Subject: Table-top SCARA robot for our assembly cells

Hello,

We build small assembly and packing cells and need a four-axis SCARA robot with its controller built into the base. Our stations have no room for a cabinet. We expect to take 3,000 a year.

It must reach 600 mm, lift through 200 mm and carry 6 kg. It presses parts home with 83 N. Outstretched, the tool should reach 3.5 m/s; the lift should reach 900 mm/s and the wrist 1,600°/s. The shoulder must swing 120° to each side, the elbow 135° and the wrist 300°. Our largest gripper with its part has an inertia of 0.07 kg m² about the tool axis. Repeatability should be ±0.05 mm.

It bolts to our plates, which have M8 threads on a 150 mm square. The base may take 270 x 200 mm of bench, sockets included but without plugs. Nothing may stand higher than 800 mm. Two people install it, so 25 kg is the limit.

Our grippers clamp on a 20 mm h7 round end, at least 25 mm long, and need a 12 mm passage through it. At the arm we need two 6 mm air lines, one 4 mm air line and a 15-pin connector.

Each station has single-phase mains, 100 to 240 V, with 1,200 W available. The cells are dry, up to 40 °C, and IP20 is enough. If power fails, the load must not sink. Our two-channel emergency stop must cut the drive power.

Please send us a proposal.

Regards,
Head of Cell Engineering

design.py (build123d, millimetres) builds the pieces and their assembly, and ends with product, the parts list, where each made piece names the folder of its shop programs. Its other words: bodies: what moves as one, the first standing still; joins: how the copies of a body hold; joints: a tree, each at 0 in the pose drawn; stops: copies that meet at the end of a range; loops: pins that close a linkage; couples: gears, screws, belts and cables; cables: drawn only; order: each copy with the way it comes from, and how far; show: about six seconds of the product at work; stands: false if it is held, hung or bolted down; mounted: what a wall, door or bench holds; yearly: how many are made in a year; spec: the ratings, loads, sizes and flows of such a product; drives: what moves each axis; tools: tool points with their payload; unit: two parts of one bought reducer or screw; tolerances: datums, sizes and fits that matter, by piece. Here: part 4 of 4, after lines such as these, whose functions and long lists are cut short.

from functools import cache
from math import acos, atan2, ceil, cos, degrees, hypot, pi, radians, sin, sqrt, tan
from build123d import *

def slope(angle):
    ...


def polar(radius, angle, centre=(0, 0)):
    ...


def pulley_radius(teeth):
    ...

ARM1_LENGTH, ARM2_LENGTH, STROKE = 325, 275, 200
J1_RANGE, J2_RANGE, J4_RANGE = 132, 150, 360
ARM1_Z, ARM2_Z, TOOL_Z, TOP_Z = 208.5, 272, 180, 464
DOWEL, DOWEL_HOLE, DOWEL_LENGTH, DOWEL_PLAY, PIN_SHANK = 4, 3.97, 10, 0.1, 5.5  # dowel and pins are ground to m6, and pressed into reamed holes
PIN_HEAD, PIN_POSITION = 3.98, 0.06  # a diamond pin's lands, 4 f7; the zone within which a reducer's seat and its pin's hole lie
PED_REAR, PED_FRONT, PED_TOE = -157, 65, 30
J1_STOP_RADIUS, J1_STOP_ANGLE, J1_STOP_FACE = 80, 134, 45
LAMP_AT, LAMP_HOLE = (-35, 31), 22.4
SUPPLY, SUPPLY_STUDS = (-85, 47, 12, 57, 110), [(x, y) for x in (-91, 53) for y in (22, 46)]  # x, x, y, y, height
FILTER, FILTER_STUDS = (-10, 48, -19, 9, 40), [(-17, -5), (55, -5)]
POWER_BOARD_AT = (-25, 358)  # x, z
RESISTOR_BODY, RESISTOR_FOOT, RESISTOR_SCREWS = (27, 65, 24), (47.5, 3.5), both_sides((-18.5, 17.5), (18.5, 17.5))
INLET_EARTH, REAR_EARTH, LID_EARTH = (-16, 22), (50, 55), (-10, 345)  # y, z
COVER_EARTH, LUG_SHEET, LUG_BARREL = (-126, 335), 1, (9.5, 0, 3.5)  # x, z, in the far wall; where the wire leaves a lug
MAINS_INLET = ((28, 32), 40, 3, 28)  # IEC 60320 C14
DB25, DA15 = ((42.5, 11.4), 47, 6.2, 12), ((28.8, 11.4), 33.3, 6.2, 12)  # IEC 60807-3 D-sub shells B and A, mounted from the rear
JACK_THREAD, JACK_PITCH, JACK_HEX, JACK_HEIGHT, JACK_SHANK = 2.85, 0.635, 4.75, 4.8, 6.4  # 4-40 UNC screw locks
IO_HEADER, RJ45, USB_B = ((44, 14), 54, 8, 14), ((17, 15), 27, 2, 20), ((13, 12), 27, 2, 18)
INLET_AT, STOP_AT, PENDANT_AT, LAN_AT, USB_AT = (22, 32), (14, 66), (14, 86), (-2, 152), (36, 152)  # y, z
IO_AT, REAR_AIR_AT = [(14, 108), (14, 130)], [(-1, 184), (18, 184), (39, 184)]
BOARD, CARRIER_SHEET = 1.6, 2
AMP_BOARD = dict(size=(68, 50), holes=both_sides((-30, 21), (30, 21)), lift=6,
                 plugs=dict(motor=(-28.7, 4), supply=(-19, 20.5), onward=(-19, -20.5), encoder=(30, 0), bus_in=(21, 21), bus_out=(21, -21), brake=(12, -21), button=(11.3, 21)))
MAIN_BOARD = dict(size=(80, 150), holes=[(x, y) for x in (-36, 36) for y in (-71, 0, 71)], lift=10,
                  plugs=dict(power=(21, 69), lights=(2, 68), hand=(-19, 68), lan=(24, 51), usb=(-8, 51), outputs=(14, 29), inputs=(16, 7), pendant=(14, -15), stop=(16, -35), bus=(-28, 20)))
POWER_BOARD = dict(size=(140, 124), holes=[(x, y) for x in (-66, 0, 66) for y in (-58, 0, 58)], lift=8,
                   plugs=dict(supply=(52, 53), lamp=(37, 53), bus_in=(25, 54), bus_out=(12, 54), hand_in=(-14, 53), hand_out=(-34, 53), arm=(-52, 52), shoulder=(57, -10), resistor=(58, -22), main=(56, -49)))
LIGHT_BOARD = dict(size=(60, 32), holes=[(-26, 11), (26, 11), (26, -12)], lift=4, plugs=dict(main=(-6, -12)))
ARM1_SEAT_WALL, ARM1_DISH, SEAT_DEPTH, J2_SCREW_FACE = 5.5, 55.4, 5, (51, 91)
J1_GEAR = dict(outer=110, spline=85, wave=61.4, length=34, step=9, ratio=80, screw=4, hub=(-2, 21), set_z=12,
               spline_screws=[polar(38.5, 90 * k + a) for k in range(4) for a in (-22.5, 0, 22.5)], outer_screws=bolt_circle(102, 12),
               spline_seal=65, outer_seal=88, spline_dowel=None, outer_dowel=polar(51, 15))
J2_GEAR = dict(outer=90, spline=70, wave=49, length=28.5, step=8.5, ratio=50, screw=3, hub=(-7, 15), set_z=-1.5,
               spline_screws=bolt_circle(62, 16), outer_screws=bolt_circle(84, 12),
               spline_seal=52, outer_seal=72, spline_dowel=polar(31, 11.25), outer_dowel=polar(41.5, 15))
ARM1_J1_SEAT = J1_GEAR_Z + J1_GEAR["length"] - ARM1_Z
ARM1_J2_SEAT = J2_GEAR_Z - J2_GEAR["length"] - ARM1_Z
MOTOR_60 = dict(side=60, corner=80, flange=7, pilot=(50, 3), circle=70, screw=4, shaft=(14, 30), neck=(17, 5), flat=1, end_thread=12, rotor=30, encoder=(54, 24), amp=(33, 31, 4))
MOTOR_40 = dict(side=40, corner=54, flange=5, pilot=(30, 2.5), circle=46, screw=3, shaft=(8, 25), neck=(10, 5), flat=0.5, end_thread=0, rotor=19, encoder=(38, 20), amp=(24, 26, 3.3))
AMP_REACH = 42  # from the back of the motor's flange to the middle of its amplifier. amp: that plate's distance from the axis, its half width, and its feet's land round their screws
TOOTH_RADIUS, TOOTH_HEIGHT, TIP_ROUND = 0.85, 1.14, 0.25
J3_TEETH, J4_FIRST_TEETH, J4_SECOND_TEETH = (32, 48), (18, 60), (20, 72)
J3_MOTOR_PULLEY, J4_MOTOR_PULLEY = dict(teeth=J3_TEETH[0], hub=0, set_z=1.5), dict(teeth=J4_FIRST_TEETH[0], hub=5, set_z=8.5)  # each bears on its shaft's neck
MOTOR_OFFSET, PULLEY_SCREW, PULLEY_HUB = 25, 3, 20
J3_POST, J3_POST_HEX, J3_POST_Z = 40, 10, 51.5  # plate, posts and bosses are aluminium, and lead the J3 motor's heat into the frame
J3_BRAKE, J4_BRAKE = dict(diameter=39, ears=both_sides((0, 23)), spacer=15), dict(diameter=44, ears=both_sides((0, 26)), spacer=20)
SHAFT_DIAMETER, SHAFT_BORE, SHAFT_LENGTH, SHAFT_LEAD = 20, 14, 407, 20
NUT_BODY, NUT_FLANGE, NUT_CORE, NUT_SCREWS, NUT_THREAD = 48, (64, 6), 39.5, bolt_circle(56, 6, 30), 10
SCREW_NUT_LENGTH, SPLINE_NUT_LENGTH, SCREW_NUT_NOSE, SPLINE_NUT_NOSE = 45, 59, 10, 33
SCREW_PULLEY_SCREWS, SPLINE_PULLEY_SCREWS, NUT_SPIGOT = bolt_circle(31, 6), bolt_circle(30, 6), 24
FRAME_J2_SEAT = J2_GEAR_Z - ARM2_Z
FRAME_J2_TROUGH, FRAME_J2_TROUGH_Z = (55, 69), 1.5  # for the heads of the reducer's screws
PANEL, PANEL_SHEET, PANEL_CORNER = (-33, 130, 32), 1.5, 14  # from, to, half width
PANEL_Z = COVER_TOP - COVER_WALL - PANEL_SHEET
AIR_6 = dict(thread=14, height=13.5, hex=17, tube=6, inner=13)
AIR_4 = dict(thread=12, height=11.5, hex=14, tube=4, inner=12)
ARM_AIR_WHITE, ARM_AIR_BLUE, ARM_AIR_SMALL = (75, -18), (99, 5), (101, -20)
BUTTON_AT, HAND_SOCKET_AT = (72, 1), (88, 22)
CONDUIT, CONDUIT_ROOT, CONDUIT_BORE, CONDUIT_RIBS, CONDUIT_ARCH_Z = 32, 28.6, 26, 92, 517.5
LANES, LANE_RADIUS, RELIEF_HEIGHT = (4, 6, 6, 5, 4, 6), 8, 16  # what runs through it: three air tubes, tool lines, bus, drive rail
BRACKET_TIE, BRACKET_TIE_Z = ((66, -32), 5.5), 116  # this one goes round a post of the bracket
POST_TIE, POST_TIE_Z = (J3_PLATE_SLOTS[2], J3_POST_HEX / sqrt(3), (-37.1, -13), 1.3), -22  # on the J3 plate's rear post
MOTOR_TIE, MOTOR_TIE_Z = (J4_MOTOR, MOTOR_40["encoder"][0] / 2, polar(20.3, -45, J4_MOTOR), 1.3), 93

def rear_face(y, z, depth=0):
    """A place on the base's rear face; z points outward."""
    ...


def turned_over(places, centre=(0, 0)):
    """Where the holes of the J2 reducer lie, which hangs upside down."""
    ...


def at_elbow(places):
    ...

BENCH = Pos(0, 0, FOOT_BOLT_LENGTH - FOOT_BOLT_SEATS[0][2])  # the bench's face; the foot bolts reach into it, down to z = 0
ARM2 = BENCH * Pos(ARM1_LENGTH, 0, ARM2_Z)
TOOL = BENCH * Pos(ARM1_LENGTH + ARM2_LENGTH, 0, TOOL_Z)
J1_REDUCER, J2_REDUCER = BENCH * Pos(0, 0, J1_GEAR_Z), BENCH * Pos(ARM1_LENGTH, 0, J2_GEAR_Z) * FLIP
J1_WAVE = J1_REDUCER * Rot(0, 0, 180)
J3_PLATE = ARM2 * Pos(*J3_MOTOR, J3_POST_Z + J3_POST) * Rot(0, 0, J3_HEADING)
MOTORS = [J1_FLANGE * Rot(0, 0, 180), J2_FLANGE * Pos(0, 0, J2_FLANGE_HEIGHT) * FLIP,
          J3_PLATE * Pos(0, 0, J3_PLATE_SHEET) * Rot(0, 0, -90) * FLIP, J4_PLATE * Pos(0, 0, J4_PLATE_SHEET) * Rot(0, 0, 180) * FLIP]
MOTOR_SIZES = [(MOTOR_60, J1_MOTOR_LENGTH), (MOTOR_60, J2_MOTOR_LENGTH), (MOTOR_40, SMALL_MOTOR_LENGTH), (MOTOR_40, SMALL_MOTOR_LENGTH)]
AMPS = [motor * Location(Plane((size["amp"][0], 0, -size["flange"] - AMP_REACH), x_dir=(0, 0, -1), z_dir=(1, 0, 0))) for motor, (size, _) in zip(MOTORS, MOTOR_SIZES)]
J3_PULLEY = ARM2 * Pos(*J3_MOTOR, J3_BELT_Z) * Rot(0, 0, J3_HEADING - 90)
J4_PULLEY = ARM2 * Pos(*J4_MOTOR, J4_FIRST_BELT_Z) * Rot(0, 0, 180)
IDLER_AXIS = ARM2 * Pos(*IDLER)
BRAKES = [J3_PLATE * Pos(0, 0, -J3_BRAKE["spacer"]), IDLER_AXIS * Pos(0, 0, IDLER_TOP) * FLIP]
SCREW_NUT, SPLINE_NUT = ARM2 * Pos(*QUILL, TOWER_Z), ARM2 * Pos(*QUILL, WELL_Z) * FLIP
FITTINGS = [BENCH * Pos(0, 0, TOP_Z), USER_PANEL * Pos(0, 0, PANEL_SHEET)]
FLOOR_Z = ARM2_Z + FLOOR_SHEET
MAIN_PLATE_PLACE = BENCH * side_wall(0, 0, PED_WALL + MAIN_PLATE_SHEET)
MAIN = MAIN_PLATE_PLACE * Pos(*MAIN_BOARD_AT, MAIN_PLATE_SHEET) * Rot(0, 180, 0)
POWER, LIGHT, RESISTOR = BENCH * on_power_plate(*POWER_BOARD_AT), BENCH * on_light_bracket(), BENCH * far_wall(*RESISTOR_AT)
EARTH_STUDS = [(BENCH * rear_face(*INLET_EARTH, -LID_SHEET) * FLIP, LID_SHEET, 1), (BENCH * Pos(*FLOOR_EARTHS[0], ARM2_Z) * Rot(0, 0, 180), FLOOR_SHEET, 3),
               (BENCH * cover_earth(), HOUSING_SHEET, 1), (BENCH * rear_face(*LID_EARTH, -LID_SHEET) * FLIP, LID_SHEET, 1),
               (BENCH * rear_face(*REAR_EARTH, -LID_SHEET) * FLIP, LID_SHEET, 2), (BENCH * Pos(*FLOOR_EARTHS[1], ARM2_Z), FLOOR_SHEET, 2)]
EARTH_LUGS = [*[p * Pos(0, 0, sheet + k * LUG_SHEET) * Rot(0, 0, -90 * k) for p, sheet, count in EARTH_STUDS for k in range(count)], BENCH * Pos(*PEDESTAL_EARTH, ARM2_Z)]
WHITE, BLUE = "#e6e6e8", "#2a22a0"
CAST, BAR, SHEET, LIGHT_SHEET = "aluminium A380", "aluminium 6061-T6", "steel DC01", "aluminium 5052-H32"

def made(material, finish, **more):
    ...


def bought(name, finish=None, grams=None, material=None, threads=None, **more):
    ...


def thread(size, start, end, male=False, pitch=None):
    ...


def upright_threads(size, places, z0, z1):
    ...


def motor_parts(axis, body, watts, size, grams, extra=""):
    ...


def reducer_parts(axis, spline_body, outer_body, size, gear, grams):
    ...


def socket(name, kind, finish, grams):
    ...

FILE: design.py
def catalogue_pulley(grams, teeth, hub, set_z):
    outer, bore = PULLEY_HUB / 2 if hub else pulley_radius(teeth) - TOOTH_HEIGHT, MOTOR_40["shaft"][0] / 2
    return bought(f"timing pulley 3GT, {teeth} teeth, for a 9 mm belt, bore 8 H7, flanged", "aluminium", grams, "aluminium",
                  [thread(PULLEY_SCREW, (*polar(outer, angle), set_z), (*polar(bore, angle), set_z)) for angle in (0, 90)])


def union(kind):
    return f"push-in bulkhead union for {kind['tube']} mm air tube, M{kind['thread']} x 1"


def nose_threads(places, nose):
    return upright_threads(4, places, NUT_FLANGE[1] + nose, NUT_FLANGE[1] + nose - 10)


BASE, A1, A2 = ["base"], ["arm 1"], ["arm 2"]
QUILL_UNIT = "ball screw spline 2020, hollow shaft 20 x 14, lead 20, with rotary nuts"
J3_BRAKE_UNIT, J4_BRAKE_UNIT = "spring-closed brake 24 V 7 W, 0.5 N m", "spring-closed brake 24 V 7 W, 1 N m"
FITTING_UNIT = "swivel conduit fitting for 32 mm tube, M32 x 1.5, with six-hole strain relief"
PARTS = {
    "Pedestal": (BASE, made(CAST, f"{WHITE} paint")),
    "Foot bolt": (4 * BASE, bought("ISO4762 M8x18", "zinc steel")),
    "J1 flange": (BASE, made(BAR, "#77777a anodised aluminium")),
    "J1 flange screw": (8 * BASE, bought("ISO4762 M5x10")),
    **motor_parts("J1", "base", 300, MOTOR_60, 1400, " and oil seal, for up to 4000 rpm"),
    **reducer_parts("J1", "base", "arm 1", 25, J1_GEAR, 1330),
    "J1 spline screw": (12 * BASE, bought("ISO4762 M4x25")),
    "J1 output screw": (12 * A1, bought("ISO4762 M4x16")),
    "J1 spline seal": (BASE, bought("ORING 65x1.5", material="rubber NBR")),
    "J1 output seal": (A1, bought("ORING 88x1.5", material="rubber NBR")),
    "Arm 1": (A1, made(CAST, f"{WHITE} paint")),
    "J1 stop bolt": (A1, bought("ISO4762 M8x16", "zinc steel")),
    "J2 stop bolt": (2 * A1, bought("ISO4762 M8x12", "zinc steel")),
    **reducer_parts("J2", "arm 2", "arm 1", 20, J2_GEAR, 810),
    "J2 spline screw": (16 * A2, bought("ISO4762 M3x14")),
    "J2 output screw": (12 * A1, bought("ISO4762 M3x14")),
    "J2 spline seal": (A2, bought("ORING 52x1.5", material="rubber NBR")),
    "J2 output seal": (A1, bought("ORING 72x1.5", material="rubber NBR")),
    "Dowel": (BASE, bought("ISO2338 4x10")),
    "Diamond pin": (2 * A1 + A2, bought("diamond locating pin 4 x 10, hardened", "steel", 0.8, "steel")),
    "Arm 2 frame": (A2, made(CAST, "#5c5c5e aluminium")),
    "J2 flange": (A2, made(BAR, "aluminium")),
    "J2 flange seal": (A2, bought("ORING 72x1.5", material="rubber NBR")),
    "J2 flange screw": (4 * A2, bought("ISO4762 M4x20")),
    **motor_parts("J2", "arm 2", 200, MOTOR_60, 1000, " and oil seal"),
    "Motor seal": (BASE + A2, bought("ORING 53x1.5", material="rubber NBR")),
    "Large motor screw": (2 * BASE + 2 * A2, bought("ISO4762 M4x12")),
    "Wave generator screw": (2 * ["J1 rotor"] + 2 * ["J2 rotor"], bought("ISO4026 M4x6")),
    "Wave generator end screw": (["J1 rotor", "J2 rotor"], bought("ISO10642 M5x16")),

    **motor_parts("J3", "arm 2", 100, MOTOR_40, 480, ", wound for 6000 rpm"),
    **motor_parts("J4", "arm 2", 100, MOTOR_40, 480, ", wound for 6000 rpm"),
    "J3 motor screw": (2 * A2, bought("ISO4762 M3x10")),
    "Small motor screw": (2 * A2, bought("ISO4762 M3x8")),
    "J3 motor plate": (A2, made(LIGHT_SHEET, "aluminium")),
    "J4 motor plate": (A2, made(SHEET, "zinc steel")),
    "Motor post": (4 * A2, bought("hexagon spacer M4 x 40, 10 across flats, male-female", "aluminium", 9, "aluminium", [thread(4, (0, 0, 0), (0, 0, -8), True), thread(4, (0, 0, J3_POST), (0, 0, J3_POST - 10))])),
    "Tensioning washer": (12 * A2, bought("ISO7089 M4")),
    "Tensioning screw": (8 * A2, bought("ISO4762 M4x12")),
    "Idler holder screw": (4 * A2, bought("ISO4762 M4x14")),
    "J3 brake": (A2, bought(J3_BRAKE_UNIT, "zinc steel", 215, "steel")),
    "J3 brake disc": (["J3 rotor"], bought(J3_BRAKE_UNIT, "steel", 15, "steel")),
    "Brake spacer": (2 * A2, bought("spacer tube 6 x 3.2 x 15", "zinc steel", 2.4, "steel")),
    "Brake screw": (2 * A2, bought("ISO4762 M3x25")),
    "J4 brake": (A2, bought(J4_BRAKE_UNIT, "zinc steel", 280, "steel")),
    "J4 brake disc": (["idler"], bought(J4_BRAKE_UNIT, "steel", 18, "steel")),
    "J4 brake spacer": (2 * A2, bought("spacer tube 6 x 3.2 x 20", "zinc steel", 3.2, "steel")),
    "J4 brake screw": (2 * A2, bought("ISO4762 M3x30")),
    "J3 motor pulley": (["J3 rotor"], catalogue_pulley(20, **J3_MOTOR_PULLEY)),
    "J4 motor pulley": (["J4 rotor"], catalogue_pulley(9, **J4_MOTOR_PULLEY)),
    "J3 pulley screw": (2 * ["J3 rotor"], bought("ISO4026 M3x6")),
    "J4 pulley screw": (2 * ["J4 rotor"], bought("ISO4026 M3x6")),
    "Idler shaft": (["idler"], made("steel C45", "blackened steel")),
    "Idler key": (["idler"], bought("parallel key DIN 6885 A 3 x 3 x 25", "steel", 1.7, "steel")),
    "Idler pinion": (["idler"], bought("timing pulley 3GT, 20 teeth, for a 15 mm belt, bore 10 H7 with keyway, flanged", "blackened steel", 23, "steel")),
    "Idler pulley": (["idler"], bought("timing pulley 3GT, 60 teeth, for a 9 mm belt, bore 10 H7 with keyway", "aluminium", 63, "aluminium")),
    "Idler shim": (2 * ["idler"], bought("ground bearing spacer 14 x 10.1 x 1", "steel", 0.6, "steel")),
    "Idler holder": (A2, made(BAR, "aluminium")),
    "Idler inner ring": (2 * ["idler"], bought("BEARING 6000")),
    "Idler outer ring": (2 * A2, bought("BEARING 6000")),
    "Idler spacer": (["idler"], bought("ground bearing spacer 14 x 10.1 x 17", "steel", 10, "steel")),
    "Idler washer": (["idler"], bought("large washer 12 x 4.3 x 1", "zinc steel", 0.8, "steel")),
    "Idler end screw": (["idler"], bought("ISO4762 M4x8")),
    "J3 belt": (A2, bought("toothed belt 390-3GT-9", "black rubber", 8, "rubber CR")),
    "J4 first belt": (A2, bought("toothed belt 255-3GT-9", "black rubber", 5, "rubber CR")),
    "J4 second belt": (A2, bought("toothed belt 282-3GT-15", "black rubber", 10, "rubber CR")),

    "Nut housing": (2 * A2, bought(QUILL_UNIT, "steel", 150, "steel")),
    "Screw nut": (["screw nut"], bought(QUILL_UNIT, "steel", 240, "steel", nose_threads(SCREW_PULLEY_SCREWS, SCREW_NUT_NOSE))),
    "Spline nut": (["spline nut"], bought(QUILL_UNIT, "steel", 180, "steel", nose_threads(SPLINE_PULLEY_SCREWS, SPLINE_NUT_NOSE))),
    "Nut housing screw": (12 * A2, bought("ISO4762 M4x14")),
    "Screw pulley": (["screw nut"], made(BAR, "aluminium")),
    "Spline pulley": (["spline nut"], made(BAR, "aluminium")),
    "Screw pulley screw": (6 * ["screw nut"], bought("ISO4762 M4x12")),
    "Spline pulley screw": (6 * ["spline nut"], bought("ISO4762 M4x12")),
    "Quill shaft": (["quill"], bought(QUILL_UNIT, "steel", 450, "steel")),
    "Lower collar": (["quill"], made("steel C45", "nickel")),
    "Upper collar": (["quill"], made("steel C45", "nickel")),
    "Lower collar screw": (["quill"], bought("ISO4762 M4x16", "zinc steel")),
    "Upper collar screw": (["quill"], bought("ISO4762 M4x14", "zinc steel")),
    "Stop ring": (["quill"], bought("round wire snap ring DIN 7993 A20", "steel", 1.5, "spring steel")),

    "Amplifier plate": (BASE + A2, made(LIGHT_SHEET, "aluminium")),
    "Small amplifier plate": (2 * A2, made(LIGHT_SHEET, "aluminium")),
    "Amplifier board": (BASE + 3 * A2, made("FR4", "green")),
    "Amplifier standoff": (4 * BASE + 12 * A2, bought("STANDOFF M3x6")),
    "Amplifier plate screw": (2 * BASE + 2 * A2, bought("ISO4762 M4x14")),
    "J3 amplifier screw": (2 * A2, bought("ISO4762 M3x12")),
    "J4 amplifier screw": (2 * A2, bought("ISO4762 M3x10")),
    "Amplifier board screw": (4 * BASE + 12 * A2, bought("ISO7380 M3x6")),

    "Belt cover": (A2, made("PC-ABS", f"{BLUE} plastic")),
    "Belt cover screw": (4 * A2, bought("ISO4762 M3x8", "zinc steel")),
    "Panel bracket": (A2, made(SHEET, "zinc steel")),
    "Panel bracket screw": (4 * A2, bought("ISO4762 M4x10")),
    "Arm cover": (A2, made("PC-ABS V0", f"{WHITE} plastic")),
    "Arm cover screw": (4 * A2, bought("ISO4762 M4x10", "zinc steel")),
    "Edge guard": (A2, bought("edge grommet strip for 2.5 mm sheet, 360 long", "black rubber", 4, "rubber EPDM")),
    "Bracket tie": (A2, bought("cable tie 2.5 x 100", "black plastic", 0.2, "PA6", flexible=True)),
    "Post tie": (A2, bought("cable tie 2.5 x 100", "black plastic", 0.2, "PA6", flexible=True)),
    "Motor tie": (A2, bought("cable tie 2.5 x 160", "black plastic", 0.4, "PA6", flexible=True)),
    "User panel": (A2, made(SHEET, f"{WHITE} paint")),
    "User panel screw": (2 * A2, bought("ISO7380 M4x6", "zinc steel")),
    "Cover top screw": (3 * A2, bought("ISO4762 M4x8", "zinc steel")),
    "Panel clinch nut": (5 * A2, bought("CLINCH M4")),
    "Brake button": (A2, bought("push button, two poles, 24 V 0.5 A, M7 bush", "dark grey plastic", 4, "PA6-GF30", [thread(7, (0, 0, -2), (0, 0, 3), True, 0.75)])),
    "Brake button nut": (A2, bought("panel nut M7 x 0.75", "nickel", 0.6, "brass", [thread(7, (0, 0, 0), (0, 0, 1.8), pitch=0.75)])),
    "Hand socket": (A2, socket("D-sub socket, 15 pins, panel mount", DA15, "nickel", 9)),
    "Jack post": (4 * BASE + 2 * A2, bought("D-sub jack post 4-40 UNC, male-female", "nickel", 0.9, "steel",
                                            [thread(JACK_THREAD, (0, 0, 0), (0, 0, -JACK_SHANK), True, JACK_PITCH), thread(JACK_THREAD, (0, 0, JACK_HEIGHT), (0, 0, 1), pitch=JACK_PITCH)])),
    "Air fitting 6": (2 * BASE + 2 * A2, bought(union(AIR_6), "#66655f nickel", 20, "brass", [thread(14, (0, 0, 0), (0, 0, AIR_6["height"] + PANEL_SHEET), True, 1)])),
    "Air fitting 4": (BASE + A2, bought(union(AIR_4), "#66655f nickel", 14, "brass", [thread(12, (0, 0, 0), (0, 0, AIR_4["height"] + PANEL_SHEET), True, 1)])),
    "Air nut 6": (2 * BASE + 2 * A2, bought("panel nut M14 x 1", "nickel", 2.5, "brass", [thread(14, (0, 0, 0), (0, 0, 3), pitch=1)])),
    "Air nut 4": (BASE + A2, bought("panel nut M12 x 1", "nickel", 1.5, "brass", [thread(12, (0, 0, 0), (0, 0, 3), pitch=1)])),
    "White release ring": (BASE + A2, bought(union(AIR_6), "white plastic", 0.3, "acetal (POM)")),
    "Blue release ring": (BASE + A2, bought(union(AIR_6), "#3a4fb0 plastic", 0.3, "acetal (POM)")),
    "Small release ring": (BASE + A2, bought(union(AIR_4), "#3a4fb0 plastic", 0.2, "acetal (POM)")),

    "Conduit socket": (BASE + A2, bought(FITTING_UNIT, "black plastic", 25, "PA6", [thread(32, (0, 0, 0), (0, 0, -11), True, 1.5)])),
    "Conduit nut": (2 * ["conduit"], bought(FITTING_UNIT, "black plastic", 26, "PA6")),
    "Strain relief": (BASE + A2, bought(FITTING_UNIT, "black rubber", 8, "rubber NBR")),
    "Conduit locknut": (BASE + A2, bought("locknut M32 x 1.5", "black plastic", 5, "PA6", [thread(32, (0, 0, 0), (0, 0, -6), pitch=1.5)])),
    "Conduit": (["conduit"], bought("corrugated conduit 32 mm, 560 long", "black plastic", 90, "PA6")),

    "Main plate": (BASE, made(LIGHT_SHEET, "aluminium")),
    "Main plate screw": (5 * BASE, bought("ISO10642 M3x10", "zinc steel")),
    "Main standoff": (6 * BASE, bought("STANDOFF M3x10")),
    "Main board": (BASE, made("FR4", "green")),
    "Main board screw": (6 * BASE, bought("ISO7380 M3x6")),
    "Rear plate": (BASE, made(SHEET, f"{WHITE} paint")),
    "Rear screw": (10 * BASE, bought("ISO7380 M3x8", "zinc steel")),
    "Mains inlet": (BASE, socket("mains inlet IEC C14, 250 V 10 A, with fuse", MAINS_INLET, "black plastic", 22)),
    "Stop socket": (BASE, socket("D-sub socket, 25 pins, panel mount", DB25, "nickel", 13)),
    "Pendant socket": (BASE, socket("D-sub socket, 15 pins, panel mount", DA15, "nickel", 9)),
    "Network socket": (BASE, socket("RJ45 socket, panel mount", RJ45, "black plastic", 10)),
    "USB socket": (BASE, socket("USB B socket, panel mount", USB_B, "black plastic", 8)),
    "Signal socket": (2 * BASE, socket("terminal header 2 x 12, 3.5 mm, panel mount", IO_HEADER, "black plastic", 16)),
    "Socket screw": (10 * BASE, bought("ISO7380 M3x6", "zinc steel")),
    "Earth stud": (6 * BASE, bought("STUD M4x12")),
    "Earth lug": (11 * BASE, bought("ring terminal M4 for the earth wire", "tin", 1, "copper")),
    "Earth nut": (6 * BASE, bought("ISO4032 M4")),
    "Earth screw": (BASE, bought("ISO4762 M4x8", "zinc steel")),

    "Housing floor": (BASE, made(SHEET, "#3c3c3e paint")),
    "Housing floor screw": (4 * BASE, bought("ISO4762 M5x8")),
    "Floor stud": (8 * BASE, bought("STUD M4x10")),
    "Floor nut": (8 * BASE, bought("ISO4032 M4")),
    "Power supply": (BASE, bought("power supply 100-240 V AC to 48 V DC, 750 W, 1200 W peak, at least 85% efficient", "#55565a aluminium", 1100, "aluminium")),
    "Mains filter": (BASE, bought("mains filter 250 V 10 A", "tin", 190, "steel")),
    "Power plate": (BASE, made(LIGHT_SHEET, "aluminium")),
    "Power standoff": (9 * BASE, bought("STANDOFF M3x8")),
    "Power board": (BASE, made("FR4", "green")),

    "Power board screw": (9 * BASE, bought("ISO7380 M3x6")),
    "Braking resistor": (BASE, bought("braking resistor 2 ohm 100 W, aluminium housed, with thermal switch", "gold", 120, "aluminium")),
    "Resistor screw": (4 * BASE, bought("ISO4762 M3x8")),
    "Floor clinch nut": (2 * BASE, bought("CLINCH M4")),
    "Housing cover": (BASE, made(SHEET, f"{WHITE} paint")),
    "Housing cover screw": (2 * BASE, bought("ISO7380 M4x6", "zinc steel")),
    "Clinch nut": (8 * BASE, bought("CLINCH M4")),
    "Housing lid": (BASE, made(SHEET, f"{WHITE} paint")),
    "Lid screw": (8 * BASE, bought("ISO7380 M4x6", "zinc steel")),
    "Light bracket": (BASE, made(SHEET, "zinc steel")),
    "Light standoff": (3 * BASE, bought("STANDOFF M3x4")),
    "Light board": (BASE, made("FR4", "green")),
    "Light board screw": (3 * BASE, bought("ISO7380 M3x5")),
    "Lamp": (BASE, bought("pilot lamp 22 mm, orange, 24 V 0.5 W", "orange plastic", 22, "PC", [thread(22, (0, 0, 0), (0, 0, -12), True, 1)])),
    "Lamp nut": (BASE, bought("panel nut M22 x 1", "black plastic", 1.5, "PA6", [thread(22, (0, 0, 0), (0, 0, -5), pitch=1)])),
}


def every(name, first=1, count=None):
    return [f"{name}-{k}" for k in range(first, first + count if count else len(PARTS[name][0]) + 1)]


def carried_by(body):
    return [copy for name, (bodies, _) in PARTS.items() for copy, carrier in zip(every(name), bodies) if carrier == body]


def joined(copies, piece, how):
    return [[copy, piece, how] for copy in copies]


def point(frame, *local):
    return [round(v, 2) for v in (frame * Pos(*local)).position]


def way(frame, *local):
    return [round(v, 4) for v in (frame * Pos(*(local or (0, 0, 1)))).position - frame.position]


# ======== Order of assembly

ABOVE, BELOW, AHEAD, BEHIND = [0, 0, 1], [0, 0, -1], [1, 0, 0], [-1, 0, 0]


def put(copies, side=None, travel=30):
    copies = [copies] if isinstance(copies, str) else copies
    return {"put": copies, "from": side, "travel": travel} if side else {"put": copies}


def group(name, *steps):
    return {"group": name, "steps": list(steps)}


def motor(axis):
    return [f"{axis} {part}-1" for part in ("motor", "rotor", "encoder")]


def tighten_set_screws(name, first, frame):
    return [put(f"{name}-{first}", way(frame, 1, 0, 0), 25), put(f"{name}-{first + 1}", way(frame, 0, 1, 0), 25)]


AMP_PLATES = every("Amplifier plate") + every("Small amplifier plate")


def fit_amplifier_plate(k, screws):
    return [group(f"amplifier plate {k}", put(AMP_PLATES[k - 1]), put(every("Amplifier standoff", 4 * k - 3, 4), way(AMPS[k - 1], 0, 0, -1), 12)),
            put(f"@amplifier plate {k}", way(AMPS[k - 1]), 15), put(screws, way(AMPS[k - 1], 1, 0, 0), MOTOR_SIZES[k - 1][1] + 30)]


def fit_amplifier(k):
    return [put(f"Amplifier board-{k}", way(AMPS[k - 1]), 15), put(every("Amplifier board screw", 4 * k - 3, 4), way(AMPS[k - 1]), 12)]


def fit_air(side, back, six, four):
    return [put([f"Air fitting 6-{six}", f"White release ring-{four}"], back), put([f"Air fitting 6-{six + 1}", f"Blue release ring-{four}"], back),
            put([f"Air fitting 4-{four}", f"Small release ring-{four}"], back), put([*every("Air nut 6", six, 2), f"Air nut 4-{four}"], side)]


def fit_earth(k):
    (place, _, count), lug = EARTH_STUDS[k - 1], 1 + sum(count for *_, count in EARTH_STUDS[:k - 1])
    return [put(f"Earth stud-{k}", way(place, 0, 0, -1), 15), *[put(copy, way(place), 15) for copy in [*every("Earth lug", lug, count), f"Earth nut-{k}"]]]


INWARD, OUTWARD = way(MAIN), way(MAIN_PLATE_PLACE)
COVER_LIFT, LID_LIFT = 170, 210
# The shaft slides into the spline nut, and the screw nut is then screwed down from its top end, off the sleeve that keeps the balls in. The upper collar is drawn up over the stop ring.
# The conduit's harness is plugged in and tied in arm 2 before the arm cover goes on. It is then pulled through conduit and lid, and plugged in along the power board's top edge.
# Every lead and tube to the lid or the cover has a service loop, so that it is connected while that piece is lifted clear; the fuses are reached in the same way.
# The rear plate goes on last: its leads have service loops, so that they are plugged in while it stands 100 off the pedestal
ORDER = [
    put("Pedestal-1"), put("Dowel-1", ABOVE), {"put": ["Braking resistor-1"], "path": [[0, -10, 0], [-180, 0, 0]]}, put(every("Resistor screw"), way(RESISTOR)),
    group("J1 drive", put("J1 flange-1"), put("Motor seal-1", BELOW), put(motor("J1"), BELOW, 50), put(every("Large motor screw", 1, 2), BELOW, 130),
          put("J1 wave generator-1", ABOVE), put("Wave generator end screw-1", ABOVE), *tighten_set_screws("Wave generator screw", 1, J1_WAVE), put("J1 spline seal-1", ABOVE),
          put(["J1 circular spline-1", "J1 flexspline-1"], ABOVE, 40), put("J1 output seal-1", ABOVE), put(every("J1 spline screw"), BELOW, 150),
          *fit_amplifier_plate(1, every("Amplifier plate screw", 1, 2))),
    put("@J1 drive", ABOVE, 230), put(every("J1 flange screw"), ABOVE, 60), *fit_amplifier(1),
    group("arm 1", put("Arm 1-1"), put("Diamond pin-1", BELOW, 60), put("J1 stop bolt-1", BELOW, 40), put(["Diamond pin-2", "J2 output seal-1", *every("J2 stop bolt")], ABOVE),
          put(["J2 circular spline-1", "J2 flexspline-1"], ABOVE), put(every("J2 output screw"), BELOW, 60)),
    put("@arm 1", ABOVE, 60), put(every("J1 output screw"), ABOVE),

    group("J4 motor", put("J4 motor plate-1"), put(motor("J4"), ABOVE, 40), put(every("Small motor screw"), ABOVE, 95),
          put("J4 motor pulley-1", BELOW), *tighten_set_screws("J4 pulley screw", 1, J4_PULLEY), *fit_amplifier_plate(4, every("J4 amplifier screw")), *fit_amplifier(4)),
    group("J3 motor", put("J3 motor plate-1"), put(motor("J3"), ABOVE, 40), put(every("J3 motor screw"), ABOVE, 95),
          put("J3 motor pulley-1", BELOW), *tighten_set_screws("J3 pulley screw", 1, J3_PULLEY), {"put": ["J3 belt-1"], "in_place": "wound"},
          put(every("Brake spacer"), BELOW), put(["J3 brake-1", "J3 brake disc-1"], BELOW), put(every("Brake screw"), BELOW, 50),
          *fit_amplifier_plate(3, every("J3 amplifier screw")), *fit_amplifier(3)),
    group("idler", put("Idler holder-1"), put(["Idler inner ring-1", "Idler outer ring-1"], BELOW, 15), put("Idler spacer-1", ABOVE), put(["Idler inner ring-2", "Idler outer ring-2"], ABOVE, 15)),
    group("idler shaft", put("Idler shaft-1"), put("Idler key-1", AHEAD, 10), put("Idler pinion-1", ABOVE, 75), put("Idler pulley-1", ABOVE, 60), put("Idler shim-1", ABOVE, 50)),
    group("arm 2", put("Arm 2 frame-1"), put("Diamond pin-3", BELOW),
          put(["Nut housing-2", "Spline nut-1"], BELOW, 50), put(every("Nut housing screw", 7, 6), BELOW, 60),
          put("Spline pulley-1", BELOW, 40), put(every("Spline pulley screw"), BELOW), put("Quill shaft-1", ABOVE, 220), put("Lower collar-1", BELOW, 50), put("Lower collar screw-1", [0, 1, 0]),
          {**put(["Nut housing-1", "Screw nut-1"], ABOVE, 14 * SHAFT_LEAD), "lead": SHAFT_LEAD, "at": point(SCREW_NUT, 0, 0, 0)}, put(every("Nut housing screw", 1, 6), ABOVE, 40),
          put("Screw pulley-1", ABOVE, 250), put(every("Screw pulley screw"), ABOVE), put("Upper collar-1", ABOVE), {"put": ["Stop ring-1"], "in_place": "opened"}, put("Upper collar screw-1", [0, 1, 0]),
          put("@idler", ABOVE, 50), put(every("Tensioning washer", 9, 4), ABOVE, 40), put(every("Idler holder screw"), ABOVE, 50),
          put("@idler shaft", BELOW, 100), put("Idler shim-2", ABOVE), put(every("J4 brake spacer"), ABOVE, 40), put(["J4 brake-1", "J4 brake disc-1"], ABOVE), put(every("J4 brake screw"), ABOVE, 60),
          put("Idler washer-1", ABOVE), put("Idler end screw-1", ABOVE, 40)),
    put("J2 spline seal-1", ABOVE), put("@arm 2", ABOVE, 50), put(every("J2 spline screw"), ABOVE, 70),
    group("J2 motor", put("J2 flange-1"), put("J2 flange seal-1", BELOW), put("Motor seal-2", ABOVE), put(motor("J2"), ABOVE, 50), put(every("Large motor screw", 3, 2), ABOVE, 110),
          put("J2 wave generator-1", BELOW), put("Wave generator end screw-2", BELOW), *tighten_set_screws("Wave generator screw", 3, J2_REDUCER),
          *fit_amplifier_plate(2, every("Amplifier plate screw", 3, 2)), *fit_amplifier(2)),
    put("@J2 motor", ABOVE, 90), put(every("J2 flange screw"), ABOVE, 140),
    put("@J4 motor", ABOVE, 60), put(every("Tensioning washer", 5, 4), ABOVE, 100), put(every("Tensioning screw", 5, 4), ABOVE, 110),
    {"put": ["J4 first belt-1"], "in_place": "wound"}, {"put": ["J4 second belt-1"], "in_place": "wound"}, put("Belt cover-1", BELOW, 100), put(every("Belt cover screw"), BELOW, 50),
    put(every("Motor post"), ABOVE, 100), put("@J3 motor", ABOVE, 280), put(every("Tensioning washer", 1, 4), ABOVE, 100), put(every("Tensioning screw", 1, 4), ABOVE, 110),
    group("panel bracket", put("Panel bracket-1"), put(every("Panel clinch nut", 4, 2), BELOW, 10), {"put": ["Edge guard-1"], "in_place": "wound"}),
    put("@panel bracket", ABOVE, 180), put(every("Panel bracket screw"), ABOVE, 190),
    group("user panel", put("User panel-1"), put(every("Panel clinch nut", 1, 3), BELOW, 10), *fit_air(ABOVE, BELOW, 3, 2), put(["Brake button-1", "Hand socket-1"], BELOW), put(["Brake button nut-1", *every("Jack post", 5)], ABOVE),
          put(["Conduit socket-2", "Conduit nut-2", "Strain relief-2"], ABOVE), put("Conduit locknut-2", BELOW)),
    put("@user panel", ABOVE), put(every("User panel screw"), ABOVE, 60), {"put": ["Bracket tie-1", "Post tie-1", "Motor tie-1"], "in_place": "tied"},
    put("Arm cover-1", ABOVE, 330), put(every("Arm cover screw"), ABOVE, 160), put(every("Cover top screw"), ABOVE, 60),

    group("processor", put("Main plate-1"), put(every("Main standoff"), OUTWARD, 15), put("Main board-1", INWARD, 15), put(every("Main board screw"), INWARD, 15)),
    {"put": ["@processor"], "path": [[0, 5, 0], [-120, 0, 0]]}, put(every("Main plate screw"), OUTWARD, 20),
    group("housing floor", put("Housing floor-1"), put(every("Floor stud"), BELOW, 15), put("Floor clinch nut-1", [0, 1, 0], 10), put("Floor clinch nut-2", [0, -1, 0], 10), *fit_earth(2), *fit_earth(6)),
    put("@housing floor", ABOVE), put(every("Housing floor screw"), ABOVE, 50), put("Earth lug-11", ABOVE), put("Earth screw-1", ABOVE),
    group("power plate", put("Power plate-1"), put(every("Power standoff"), [0, -1, 0], 15)),
    put("@power plate", ABOVE, 40), put(every("Floor nut", 1, 2), ABOVE, 20), put("Power board-1", [0, 1, 0], 20), put(every("Power board screw"), [0, 1, 0], 70),
    put(["Mains filter-1", "Power supply-1"], ABOVE, 160), put(every("Floor nut", 3), ABOVE, 160),
    group("housing cover", put("Housing cover-1"), put(every("Clinch nut", 1, 4), BELOW, 10), put(every("Clinch nut", 5, 2), AHEAD, 10), *fit_earth(3)),
    put("@housing cover", ABOVE, COVER_LIFT), put("Housing cover screw-1", [0, -1, 0]), put("Housing cover screw-2", [0, 1, 0]),
    group("lights", put("Light bracket-1"), put(every("Clinch nut", 7, 2), BELOW, 5), put(every("Light standoff"), BEHIND, 8), put("Light board-1", AHEAD, 15), put(every("Light board screw"), AHEAD, 15)),
    group("lid", put("Housing lid-1"), *fit_earth(4), put("@lights", BELOW), put(every("Lid screw", 7, 2), ABOVE), put("Lamp-1", ABOVE, 40), put("Lamp nut-1", BELOW, 40),
          put(["Conduit socket-1", "Conduit nut-1", "Strain relief-1"], ABOVE), put("Conduit locknut-1", BELOW), put("Conduit-1", ABOVE)),
    put("@lid", ABOVE, LID_LIFT), put(every("Lid screw", 1, 4), ABOVE), put([*every("Lid screw", 5, 2), *every("Rear screw", 9, 2)], BEHIND),
    group("rear plate", put("Rear plate-1"), *fit_earth(1), *fit_earth(5),
          put(["Mains inlet-1", "Stop socket-1", "Pendant socket-1", "Network socket-1", "USB socket-1", *every("Signal socket")], AHEAD), put([*every("Socket screw"), *every("Jack post", 1, 4)], BEHIND),
          *fit_air(BEHIND, AHEAD, 1, 1)),
    put("@rear plate", BEHIND, 100), put(every("Rear screw", 1, 8), BEHIND), put(every("Foot bolt"), ABOVE, 25),
]


# ======== Cables and air tubes


def lead(d, colour, *runs):
    """A cable along straight runs between (body, point) corners, each corner rounded to three diameters and more."""
    corners = [(body, Vector(p)) for run in runs for body, p in run]
    ways = [(b[1] - a[1]).normalized() for a, b in zip(corners, corners[1:])]
    spans = [(b[1] - a[1]).length for a, b in zip(corners, corners[1:])]
    backs = [0, *[3.3 * d * slope(a.get_angle(b) / 2) for a, b in zip(ways, ways[1:])], 0]
    fits = [min(1, 0.98 * span / max(a + b, 0.01)) for span, a, b in zip(spans, backs, backs[1:])]
    through = [(corners[0][0], corners[0][1], ways[0])]
    for k in range(1, len(corners) - 1):
        (body, here), back = corners[k], backs[k] * min(fits[k - 1], fits[k])
        through += [(body, here - ways[k - 1] * back, ways[k - 1]), (body, here + ways[k] * back, ways[k])] if back > 0.5 else [(body, here, ways[k])]
    through.append((corners[-1][0], corners[-1][1], ways[-1]))
    return {"d": d, "finish": colour, "through": [[body, [round(v, 1) for v in p], [round(v, 3) for v in w]] for body, p, w in through]}


def run(frame, *points):
    body = "arm 2" if frame.position.X > ARM1_LENGTH / 2 else "base"
    return [(body, point(frame, *p)) for p in points]


def in_base(*points):
    return run(BENCH, *points)


def in_arm(*points):
    return run(ARM2, *points)


def plug(frame, card, name, out):
    """Out of a plug, square to its board."""
    return run(frame, *[(*card["plugs"][name], card["lift"] + BOARD + z) for z in (0.5, out)])


def rear(kind, place, out):
    return run(BENCH * rear_face(*place), (0, 0, -kind[3]), (0, 0, -kind[3] - out))


def neck(x, y, z0, z1):
    return in_base((x, y, z0), (x, y, z1))


def arch(lane, z0, z1):
    """One of six lanes through the conduit, from a height in the housing to a height in arm 2."""
    u, v = polar(LANE_RADIUS, 60 * lane)
    radius, middle = ARM1_LENGTH / 2 - u, ARM1_LENGTH / 2
    steps = [polar(radius, 180 - turn) for turn in range(0, 181, 15)]
    return [*in_base((u, v, z0), (u, v, TOP_Z - 14), (u, v, TOP_Z + RELIEF_HEIGHT)), *[("conduit", point(BENCH, middle + x, v, CONDUIT_ARCH_Z + z)) for x, z in steps], *in_arm((-u, v, PANEL_Z + RELIEF_HEIGHT), (-u, v, PANEL_Z - 12), (-u, v, z1))]


def motor_leads(k):
    (size, length), amp, frame = MOTOR_SIZES[k], AMPS[k], MOTORS[k]
    half, can, plugs = size["side"] / 2, size["encoder"][0] / 2, AMP_BOARD["plugs"]
    top, e = size["amp"][0] + AMP_BOARD["lift"] + BOARD, -size["flange"] - AMP_REACH - plugs["encoder"][0]
    side, wide, z = ((-1, 44, -92), (-1, 44, -72), (-1, 34, -54), (1, 31, -46))[k]
    beside = [(top + 10, -can - 9, e), (0, -can - 9, -length - 12), (0, -can, -length - 12)]
    over = [(top + 10, 0, -length - 16), (can, 0, -length - 16)]
    behind = [(top + 10, -10, -length - 30), (0, -10, -length - 30), (0, -10, -length - size["encoder"][1])]
    return [lead(4, "orange plastic", plug(amp, AMP_BOARD, "motor", 31), run(frame, (top + 31, side * wide, z), (half - 2, side * wide, z), (0, side * half, z))),
            lead(2.5, "green plastic", plug(amp, AMP_BOARD, "encoder", 10), run(frame, *(over, over, beside, behind)[k]))]


def amp_plug(axis, name, out):
    return plug(AMPS[axis - 1], AMP_BOARD, name, out)


def main_plug(name, out):
    return plug(MAIN, MAIN_BOARD, name, out)


def power_plug(name, out):
    return plug(POWER, POWER_BOARD, name, out)


def lug(k, out):
    return run(EARTH_LUGS[k - 1] * Pos(LUG_BARREL), (0, 0, 0), (0, 0, out))


def service_loop(d, kind, place, name, reach, back, sag=0):
    """From a rear socket forward to x = reach, and back at y = back to its plug on the main board."""
    (y, z), end = place, main_plug(name, back + 49.5)[::-1]
    return lead(d, SIGNAL_LEAD, rear(kind, place, 12), in_base((reach, y, z - sag), (reach, back, z - sag)), end)


def lid_loop(name, front, far, back, lane, z, low):
    """A service loop over the power supply: from a plug on the power board across at x = front to y = far, rearward to back (x, z), forward at z to its lane, and through the conduit."""
    plug_z, (_, v) = POWER_BOARD_AT[1] + POWER_BOARD["plugs"][name][1], polar(LANE_RADIUS, 60 * lane)
    return power_plug(name, 18) + in_base((front, -4, plug_z), (front, far, plug_z), (back[0], far, back[1]), (back[0], v, z)) + arch(lane, z, low)


def air_tube(kind, start, y, down, z, lane, low, end, colour):
    """From the rear plate up the neck at y, over a service loop that comes down at x = down, forward at z, through the conduit, and forward at the height low to its fitting on arm 2."""
    inner, (_, v), (rear_x, top) = -kind["inner"], polar(LANE_RADIUS, 60 * lane), TUBE_LOOP
    return lead(kind["tube"], colour, run(BENCH * rear_face(*start), (0, 0, inner), (0, 0, PED_REAR - TUBE_RISE)), neck(TUBE_RISE, y, 245, 300),
                in_base((rear_x, y, 355), (rear_x, y, top), (down, y, top), (down, v, z)), arch(lane, z, low), in_arm((*end, low), (*end, PANEL_Z + inner)))


def lamp_lead(side, colour):
    """Its service loop lies along the far wall, over the power supply."""
    pin, terminal, z = side * 1.25, LAMP_AT[0] + side * 4, SUPPLY_OUT[2] + 5
    x = POWER_BOARD_AT[0] - POWER_BOARD["plugs"]["lamp"][0] - pin
    loop = [(x, 16), (x, 43 - pin), (-118 - pin, 43 - pin), (-118 - pin, 57 + pin), (terminal, 57 + pin), (terminal, LAMP_AT[1])]
    return lead(1.6, colour, plug(POWER * Pos(pin, 0), POWER_BOARD, "lamp", 48), in_base(*[(*corner, z) for corner in loop], (terminal, LAMP_AT[1], TOP_Z - 30)))


def resistor_lead(d, colour, pin, rise, wall, *end):
    """From its pin on the power board down the neck at rise, and down the pedestal's far wall at x = wall."""
    z = POWER_BOARD_AT[1] + POWER_BOARD["plugs"]["resistor"][1] + pin
    return lead(d, colour, plug(POWER * Pos(0, pin), POWER_BOARD, "resistor", 38), neck(*rise, z, 190 - 3 * pin), in_base((wall, 46, 150)), run(RESISTOR, *end))


def through_tie(frame, spot, z, reach):
    return run(frame, (*spot, z + reach), (*spot, z - reach))


POWER_LEAD, SIGNAL_LEAD, EARTH_LEAD = "red plastic", "grey plastic", "#9bb52a plastic"
SUPPLY_IN, SUPPLY_OUT = [(x, (SUPPLY[2] + SUPPLY[3]) / 2, FLOOR_Z + SUPPLY[4] + 10) for x in (SUPPLY[1] - 10, SUPPLY[0] + 10)]
FILTER_IN, FILTER_OUT = [(x, FILTER_STUDS[0][1], FLOOR_Z + FILTER[4] + up) for x, up in ((FILTER[0] + 4, 3), (FILTER[1] - 8, 6))]
RESISTOR_END, RESISTOR_MIDDLE, RESISTOR_TOP = RESISTOR_BODY[1] / 2 + 10, RESISTOR_BODY[2] / 2, RESISTOR_BODY[2] + 2
TUBE_RISE, TUBE_LOOP = -124, (-149, 417)  # x in the neck; x and z of the loop's rear corner
# Rails: mains 100-240 V AC, 10 A fuse, from the inlet through the filter to the power supply. Mains stays in the base; the arms carry 48 V at most.
#   Earth goes from the inlet to a stud of its own on the rear plate. A second stud there leads it on to pedestal and floor, and the floor's two studs to supply, filter, cover and lid.
#   48 V, 16 A (21 A peak, as the controller caps it) from the power supply to the power board. It charges the drive rail through a resistor, and passes it through two stop relays in series.
#   The drive rail has a fuse for each branch: 10 A to the shoulder and 12.5 A to the arm, both in 2 x 1.5 mm2, and 8 A to the chopper's braking resistor on the pedestal's wall (2 ohm, 27 A in pulses).
#   24 V, 2 A from the power board's converter to the main board, the lamp and, with the bus, every amplifier's logic. Each branch that leaves a board has a fuse.
#   The brakes' 24 V, SAFE, passes both stop relays, and has a wire of its own in the bus to all four amplifiers. Inputs, outputs and tool lines are isolated, and run on the user's 24 V.
# Loads: J1 motor (7 A, 19 A peak) on amplifier 1, which has a drive lead of its own. J2 (5 A, 13 A peak), J4 and J3 (4 A, 12 A peak each) on amplifiers 2, 4 and 3,
#   which share the drive lead through the conduit. Each encoder goes to its motor's amplifier. The bus runs main board - 1 - power board - 2 - 4 - 3.
#   The J3 brake goes to amplifier 3 and the J4 brake to amplifier 4 (0.29 A each to lift, half of it to hold); the release button has a pole for each.
#   The status lights and the rear sockets go to the main board, and so does the tool connector, by way of the power board.
# Stop: each of two wired channels runs through the stop button, the pendant's stop, and the guard or the pendant's enabling switch to one relay coil, which has a latch of its own.
#   One channel brings 24 V and the other 0 V, so a short between them shows. Opening either cuts the drive rail and SAFE: the brakes close, and every amplifier shorts its motor's windings.
#   The relays close again only on a reset, the cell's or at teach the pendant's, and only if both mirror contacts show that they had opened.
# Each lead ends in a keyed plug, and a cable of several cores is drawn as one strand
CABLES = [
    lead(6, "black plastic", rear(MAINS_INLET, INLET_AT, 50), in_base((-79, 23, 82), (-112, 48, 125), (-108, 36, 172)), neck(-115, 13, 212, FILTER_IN[2]), in_base((-85, *FILTER_IN[1:]), FILTER_IN)),
    lead(2.5, EARTH_LEAD, run(BENCH * rear_face(*INLET_AT), (8, 0, -MAINS_INLET[3]), (8, 0, -40)), lug(1, 36)[::-1]),
    lead(2.5, EARTH_LEAD, lug(7, 52), in_base((-102, 58, 80), (-150, 59, 130), (-150, 58, 205)), neck(-150, 3, 238, 297), lug(2, 19)[::-1]),
    lead(2.5, EARTH_LEAD, lug(8, 42), in_base((-154, 56, 120), (-154, 56, 205)), neck(-154, 10, 245, 290), in_base((-135, 28, 304)), lug(11, 28)[::-1]),
    lead(2.5, EARTH_LEAD, lug(3, 13), in_base((-104, -22, 291.5), (-104, 30, 291.5), (SUPPLY[0], 30, 291.5))),
    lead(2.5, EARTH_LEAD, lug(4, 9), in_base((-99, -30, 287), (-92, -8, 287), (FILTER[0], -8, 292))),
    lead(2.5, EARTH_LEAD, lug(9, 12), in_base((-148, 44, 310), (-148, 44, 410), (COVER_EARTH[0], 44, 410)), lug(5, 15)[::-1]),
    lead(2.5, EARTH_LEAD, lug(10, 34), in_base((-146, -42, 313), (-146, -42, 405), (-126, -42, 405), (-126, -42, LID_EARTH[1])), lug(6, 16)[::-1]),
    lead(5, "black plastic", in_base(FILTER_OUT, (*FILTER_OUT[:2], 412), (*SUPPLY_IN[:2], 412), SUPPLY_IN)),
    lead(5, POWER_LEAD, in_base(SUPPLY_OUT, (*SUPPLY_OUT[:2], 411)), power_plug("supply", 38)[::-1]),
    resistor_lead(3, "white plastic", 0, (-117, 1), -84, (0, -RESISTOR_END - 12, RESISTOR_MIDDLE), (0, -RESISTOR_END, RESISTOR_MIDDLE)),
    resistor_lead(3, "white plastic", -3.2, (-113, 2), -78, (-36, -RESISTOR_END, RESISTOR_MIDDLE), (-36, RESISTOR_END + 11, RESISTOR_MIDDLE), (0, RESISTOR_END + 11, RESISTOR_MIDDLE), (0, RESISTOR_END, RESISTOR_MIDDLE)),
    resistor_lead(2.5, "yellow plastic", 3.2, (-117.5, 5), -90, (0, -RESISTOR_END - 8, RESISTOR_TOP + 2), (0, -10, RESISTOR_TOP)),
    lamp_lead(-1, POWER_LEAD), lamp_lead(1, "black plastic"),
    lead(5, SIGNAL_LEAD, power_plug("main", 32), neck(-116, -14, 309, 215), main_plug("power", 24)[::-1]),
    lead(5, POWER_LEAD, power_plug("shoulder", 40), neck(-116, -6, 348, 215), in_base((-100, -4, 190)), amp_plug(1, "supply", 40)[::-1]),
    lead(6, POWER_LEAD, lid_loop("arm", 27, 57, (-62, 421), 5, 422, 140), in_arm((63.5, -17, 140)), in_arm((63.5, -31, BRACKET_TIE_Z), (63.5, -31, 100)), in_arm((86, -24, 76)), amp_plug(2, "supply", 44)[::-1]),
    lead(5, POWER_LEAD, amp_plug(2, "onward", 28), amp_plug(4, "supply", 26)[::-1]),
    lead(5, POWER_LEAD, amp_plug(4, "onward", 39), in_arm((78, -43, 123.5)), amp_plug(3, "supply", 38)[::-1]),
    lead(4, SIGNAL_LEAD, main_plug("bus", 22), amp_plug(1, "bus_in", 18)[::-1]),
    lead(4, SIGNAL_LEAD, amp_plug(1, "bus_out", 24), in_base((-70, 21, 168), (-112, -8, 170), (-134, -8, 176)), neck(-134, -8, 215, 400), in_base((-105, -18, 420), (-75, -20, 420)), power_plug("bus_in", 24)[::-1]),
    lead(4, SIGNAL_LEAD, lid_loop("bus_out", -48, 46, (-98, 410), 4, 436, 148), in_arm((68.5, -19, 148)), through_tie(ARM2, (68.5, -31), BRACKET_TIE_Z, 5), amp_plug(2, "bus_in", 34)[::-1]),
    lead(4, SIGNAL_LEAD, amp_plug(2, "bus_out", 26), amp_plug(4, "bus_in", 22)[::-1]),
    lead(4, SIGNAL_LEAD, amp_plug(4, "bus_out", 20), in_arm((97, -46, 140)), amp_plug(3, "bus_in", 32)[::-1]),
    *[cable for k in range(4) for cable in motor_leads(k)],
    lead(2.5, "yellow plastic", amp_plug(3, "brake", 18), in_arm((104, -16, 136)), run(J3_PLATE, (-42, -10, 20), (-42, -10, -6)), through_tie(J3_PLATE, POST_TIE[2], POST_TIE_Z, 6),
         run(BRAKES[0], (-38, 0, -22), (-J3_BRAKE["diameter"] / 2, 0, -22))),
    lead(2.5, "yellow plastic", amp_plug(4, "brake", 14), in_arm((103, -35, 92), (103, -35, 110)), through_tie(ARM2, MOTOR_TIE[2], MOTOR_TIE_Z - 5, 22), in_arm((178, -41, 66)),
         run(BRAKES[1], (*polar(J4_BRAKE["diameter"] / 2, 130), -21))),
    *[lead(2.5, "yellow plastic", amp_plug(axis, "button", out), in_arm((BUTTON_AT[0] + pin, BUTTON_AT[1], low), (BUTTON_AT[0] + pin, BUTTON_AT[1], PANEL_Z - 17))) for axis, out, pin, low in ((3, 14, 2.5, 156), (4, 30, -2.5, 130))],
    lead(5, SIGNAL_LEAD, main_plug("hand", 30), in_base((-112, -8, 176)), neck(-131, -14, 205, 327), in_base((-11, -14, 327)), power_plug("hand_in", 30)[::-1]),
    lead(5, SIGNAL_LEAD, lid_loop("hand_out", 17, 50, (-74, 432), 3, 431, 159), in_arm((*HAND_SOCKET_AT, 159), (*HAND_SOCKET_AT, PANEL_Z - DA15[3]))),
    lead(3, SIGNAL_LEAD, main_plug("lights", 24), in_base((-109, -25, 186)), neck(-123, -16, 232, 320), in_base((-100, -21, 320), (56, -21, 320), (56, 56, 330), (56, 56, 385)), run(LIGHT, *[(LIGHT_BOARD["plugs"]["main"][0], y, LIGHT_BOARD["lift"] + BOARD + 2) for y in (-45, -16)])),
    *[service_loop(4, kind, place, name, -78, -14) for kind, place, name in ((DB25, STOP_AT, "stop"), (DA15, PENDANT_AT, "pendant"), (IO_HEADER, IO_AT[0], "inputs"), (IO_HEADER, IO_AT[1], "outputs"))],
    service_loop(3, RJ45, LAN_AT, "lan", -76, -23, sag=11), service_loop(3, USB_B, USB_AT, "usb", -76, 14, sag=-4),
    air_tube(AIR_4, REAR_AIR_AT[0], 0, -106, 348, 0, 134, ARM_AIR_SMALL, "#3a4fb0 plastic"),
    air_tube(AIR_6, REAR_AIR_AT[1], 7, -101, 352, 2, 151, ARM_AIR_WHITE, "white plastic"),
    air_tube(AIR_6, REAR_AIR_AT[2], 14, -108, 344, 1, 143, ARM_AIR_BLUE, "#3a4fb0 plastic"),
]


def hinge(name, on, moves, frame, **more):
    return {"name": name, "type": "hinge", "on": on, "moves": moves, "at": point(frame, 0, 0, 0), "axis": ABOVE, **more}


def pinned_seat(diameter, seat_at, pin_at):
    """The drawing's tolerances of a reducer's seat and of the hole for its diamond pin."""
    return [{"at": [round(v, 2) for v in place], "d": d, "size": "H7", "position": PIN_POSITION} for d, place in ((diameter, seat_at), (DOWEL_HOLE, pin_at))]


J4_RATIO = J4_FIRST_TEETH[1] / J4_FIRST_TEETH[0] * J4_SECOND_TEETH[1] / J4_SECOND_TEETH[0]
J3_FORCE_PER_TORQUE = J3_TEETH[1] / J3_TEETH[0] * 2 * pi / (SHAFT_LEAD / 1000)
BODIES = ["base", "arm 1", "arm 2", "spline nut", "quill", "screw nut", "idler", "J1 rotor", "J2 rotor", "J3 rotor", "J4 rotor", "conduit"]

product = {
    "name": "SCARA robot with built-in controller, 600 mm, 6 kg",
    "yearly": 3000,
    "pieces": {name: piece if "bought" in piece else {"folder": name.lower().replace(" ", "_"), **piece} for name, (_, piece) in PARTS.items()},
    "bodies": {body: carried_by(body) for body in BODIES},
    # Screws in the drives and arms go in with thread locker, and each earth lug has a toothed washer
    "joins": [
        ["Dowel-1", "Pedestal-1", "press"], *joined(every("Diamond pin", 1, 2), "Arm 1-1", "press"), ["Diamond pin-3", "Arm 2 frame-1", "press"],
        *joined(every("Idler outer ring"), "Idler holder-1", "press"),
        ["Lower collar-1", "Quill shaft-1", "clamp"], ["Upper collar-1", "Quill shaft-1", "clamp"],
        # Standoffs, studs and clinch nuts are self-clinching: pressed in until the sheet flows into their undercut. Their heads and undercuts aren't drawn
        *[pair for k, plate in enumerate(AMP_PLATES) for pair in joined(every("Amplifier standoff", 4 * k + 1, 4), plate, "press")],
        *joined(every("Main standoff"), "Main plate-1", "press"), *joined(every("Power standoff"), "Power plate-1", "press"), *joined(every("Light standoff"), "Light bracket-1", "press"),
        *joined(every("Floor stud") + every("Floor clinch nut"), "Housing floor-1", "press"),
        *[[copy, f"{sheet}-1", "press"] for copy, sheet in zip(every("Earth stud"), ("Rear plate", "Housing floor", "Housing cover", "Housing lid", "Rear plate", "Housing floor"))],
        *joined(every("Panel clinch nut", 1, 3), "User panel-1", "press"), *joined(every("Panel clinch nut", 4, 2), "Panel bracket-1", "press"),
        *joined(every("Clinch nut", 1, 6), "Housing cover-1", "press"), *joined(every("Clinch nut", 7, 2), "Light bracket-1", "press"),
        ["Bracket tie-1", "Panel bracket-1", "tie"], ["Post tie-1", "Motor post-3", "tie"], ["Motor tie-1", "J4 encoder-1", "tie"],
        *joined(every("Conduit nut"), "Conduit-1", "snap"), *[[f"Strain relief-{k}", f"Conduit socket-{k}", "press"] for k in (1, 2)],
    ],
    "joints": [
        hinge("J1", "base", "arm 1", J1_REDUCER * Pos(0, 0, 19), range=[-J1_RANGE, J1_RANGE]),
        hinge("J2", "arm 1", "arm 2", J2_REDUCER * Pos(0, 0, 16), range=[-J2_RANGE, J2_RANGE]),
        hinge("J4", "arm 2", "spline nut", SPLINE_NUT, range=[-J4_RANGE, J4_RANGE]),
        {"name": "J3", "type": "slide", "on": "spline nut", "moves": "quill", "at": point(SPLINE_NUT, 0, 0, 0), "axis": ABOVE, "range": [-STROKE, 0]},
        hinge("screw nut", "arm 2", "screw nut", SCREW_NUT),
        hinge("idler", "arm 2", "idler", IDLER_AXIS * Pos(0, 0, 26)),
        *[hinge(f"J{k + 1} motor", "arm 2" if k else "base", f"J{k + 1} rotor", frame) for k, frame in enumerate(MOTORS)],
        hinge("conduit swivel", "base", "conduit", FITTINGS[0] * Pos(0, 0, 20)),
    ],
    # Hard stops, a little beyond the controller's ranges
    "stops": [
        *[{"joint": "J1", "at": side * J1_STOP_ANGLE, "between": ["J1 stop bolt-1", "Pedestal-1"]} for side in (-1, 1)],
        {"joint": "J2", "at": 152, "between": ["Arm 2 frame-1", "J2 stop bolt-1"]}, {"joint": "J2", "at": -152, "between": ["Arm 2 frame-1", "J2 stop bolt-2"]},
        {"joint": "J3", "at": 12.5, "between": ["Lower collar-1", "Spline pulley-1"]}, {"joint": "J3", "at": -208, "between": ["Upper collar-1", "Screw pulley-1"]},
    ],
    "loops": [{"between": ["conduit", "arm 2"], "at": point(FITTINGS[1], 0, 0, 20), "axis": ABOVE}],
    "couples": [
        {"follows": "J1 motor", "drive": "J1", "ratio": -J1_GEAR["ratio"], "between": ["J1 wave generator-1", "J1 flexspline-1"], "unit": True},
        {"follows": "J2 motor", "drive": "J2", "ratio": J2_GEAR["ratio"], "between": ["J2 wave generator-1", "J2 flexspline-1"], "unit": True},
        {"follows": "screw nut", "drive": "J3", "ratio": -360 / SHAFT_LEAD, "between": ["Screw nut-1", "Quill shaft-1"], "unit": True},
        {"follows": "J3 motor", "drive": "screw nut", "between": ["J3 motor pulley-1", "Screw pulley-1"], "belt": "J3 belt-1"},
        {"follows": "idler", "drive": "J4", "between": ["Idler pinion-1", "Spline pulley-1"], "belt": "J4 second belt-1"},
        {"follows": "J4 motor", "drive": "idler", "between": ["J4 motor pulley-1", "Idler pulley-1"], "belt": "J4 first belt-1"},
    ],

    # Motor torque (rated, peak) x ratio x efficiency
    "drives": [
        {"joint": "J1", "by": motor("J1")[:2], "rated": round(0.95 * J1_GEAR["ratio"] * 0.75), "peak": round(2.85 * J1_GEAR["ratio"] * 0.75), "speed": 275},
        {"joint": "J2", "by": motor("J2")[:2], "rated": round(0.64 * J2_GEAR["ratio"] * 0.75), "peak": round(1.9 * J2_GEAR["ratio"] * 0.75), "speed": 275},
        {"joint": "J3", "by": motor("J3")[:2], "rated": round(0.32 * J3_FORCE_PER_TORQUE * 0.85), "peak": round(0.95 * J3_FORCE_PER_TORQUE * 0.85), "speed": 1000, "brake": True, "with": "J4"},
        {"joint": "J4", "by": motor("J4")[:2], "rated": round(0.32 * J4_RATIO * 0.9, 1), "peak": round(0.95 * J4_RATIO * 0.9, 1), "speed": 1800, "brake": True},
    ],
    "tools": [{"on": "Quill shaft-1", "at": point(TOOL, 0, 0, 0), "payload_kg": 6}],
    "cables": CABLES,
    "order": ORDER,
    "show": [
        {"move": {"J1": -55, "J2": -65, "J4": 60}, "seconds": 1.1}, {"move": {"J3": -165}, "seconds": 0.6}, {"move": {"J3": -10}, "seconds": 0.6},
        {"move": {"J1": 80, "J2": 88, "J4": -150}, "seconds": 1.6}, {"move": {"J3": -165}, "seconds": 0.6}, {"move": {"J3": 0}, "seconds": 0.6},
        {"move": {"J1": 0, "J2": 0, "J4": 0}, "seconds": 1.1},
    ],
    # Each diamond pin's hole is reamed in the set-up that cuts its reducer's seat, and is placed from that seat
    "tolerances": {
        "Arm 1": {"general": "ISO 2768-mK", "datums": [[0, J1_GEAR["outer"] / 2 - 7, ARM1_J1_SEAT], [0, J1_GEAR["outer"] / 2, ARM1_J1_SEAT - SEAT_DEPTH / 2]],
                  "features": [*pinned_seat(J1_GEAR["outer"], (0, 0, ARM1_J1_SEAT - SEAT_DEPTH / 2), (*J1_GEAR["outer_dowel"], ARM1_J1_SEAT + ARM1_SEAT_WALL / 2)),
                               *pinned_seat(J2_GEAR["outer"], (ARM1_LENGTH, 0, ARM1_J2_SEAT + SEAT_DEPTH / 2), (*at_elbow([J2_GEAR["outer_dowel"]])[0], ARM1_J2_SEAT - ARM1_SEAT_WALL / 2))]},
        "Arm 2 frame": {"general": "ISO 2768-mK", "datums": [[0, J2_GEAR["spline"] / 2 - 8, FRAME_J2_SEAT], [0, J2_GEAR["spline"] / 2, FRAME_J2_SEAT - SEAT_DEPTH / 2]],
                        "features": pinned_seat(J2_GEAR["spline"], (0, 0, FRAME_J2_SEAT - SEAT_DEPTH / 2), (*turned_over([J2_GEAR["spline_dowel"]])[0], (FRAME_J2_SEAT + FRAME_J2_TROUGH_Z) / 2))},
    },
    "stands": False,
    "mounted": ["Pedestal-1", *every("Foot bolt")],
    "spec": {"grams": 22000, "volts": 230, "watts": 1200, "ip": 20, "mates": [["Pedestal-1", "holes 150"]],
             "loads": [{"on": "Quill shaft-1", "newtons": newtons, "way": side, "at": point(TOOL, 0, 0, 0)} for newtons, side in ((59, BELOW), (83, ABOVE))]},  # the payload's weight; the rated push
}
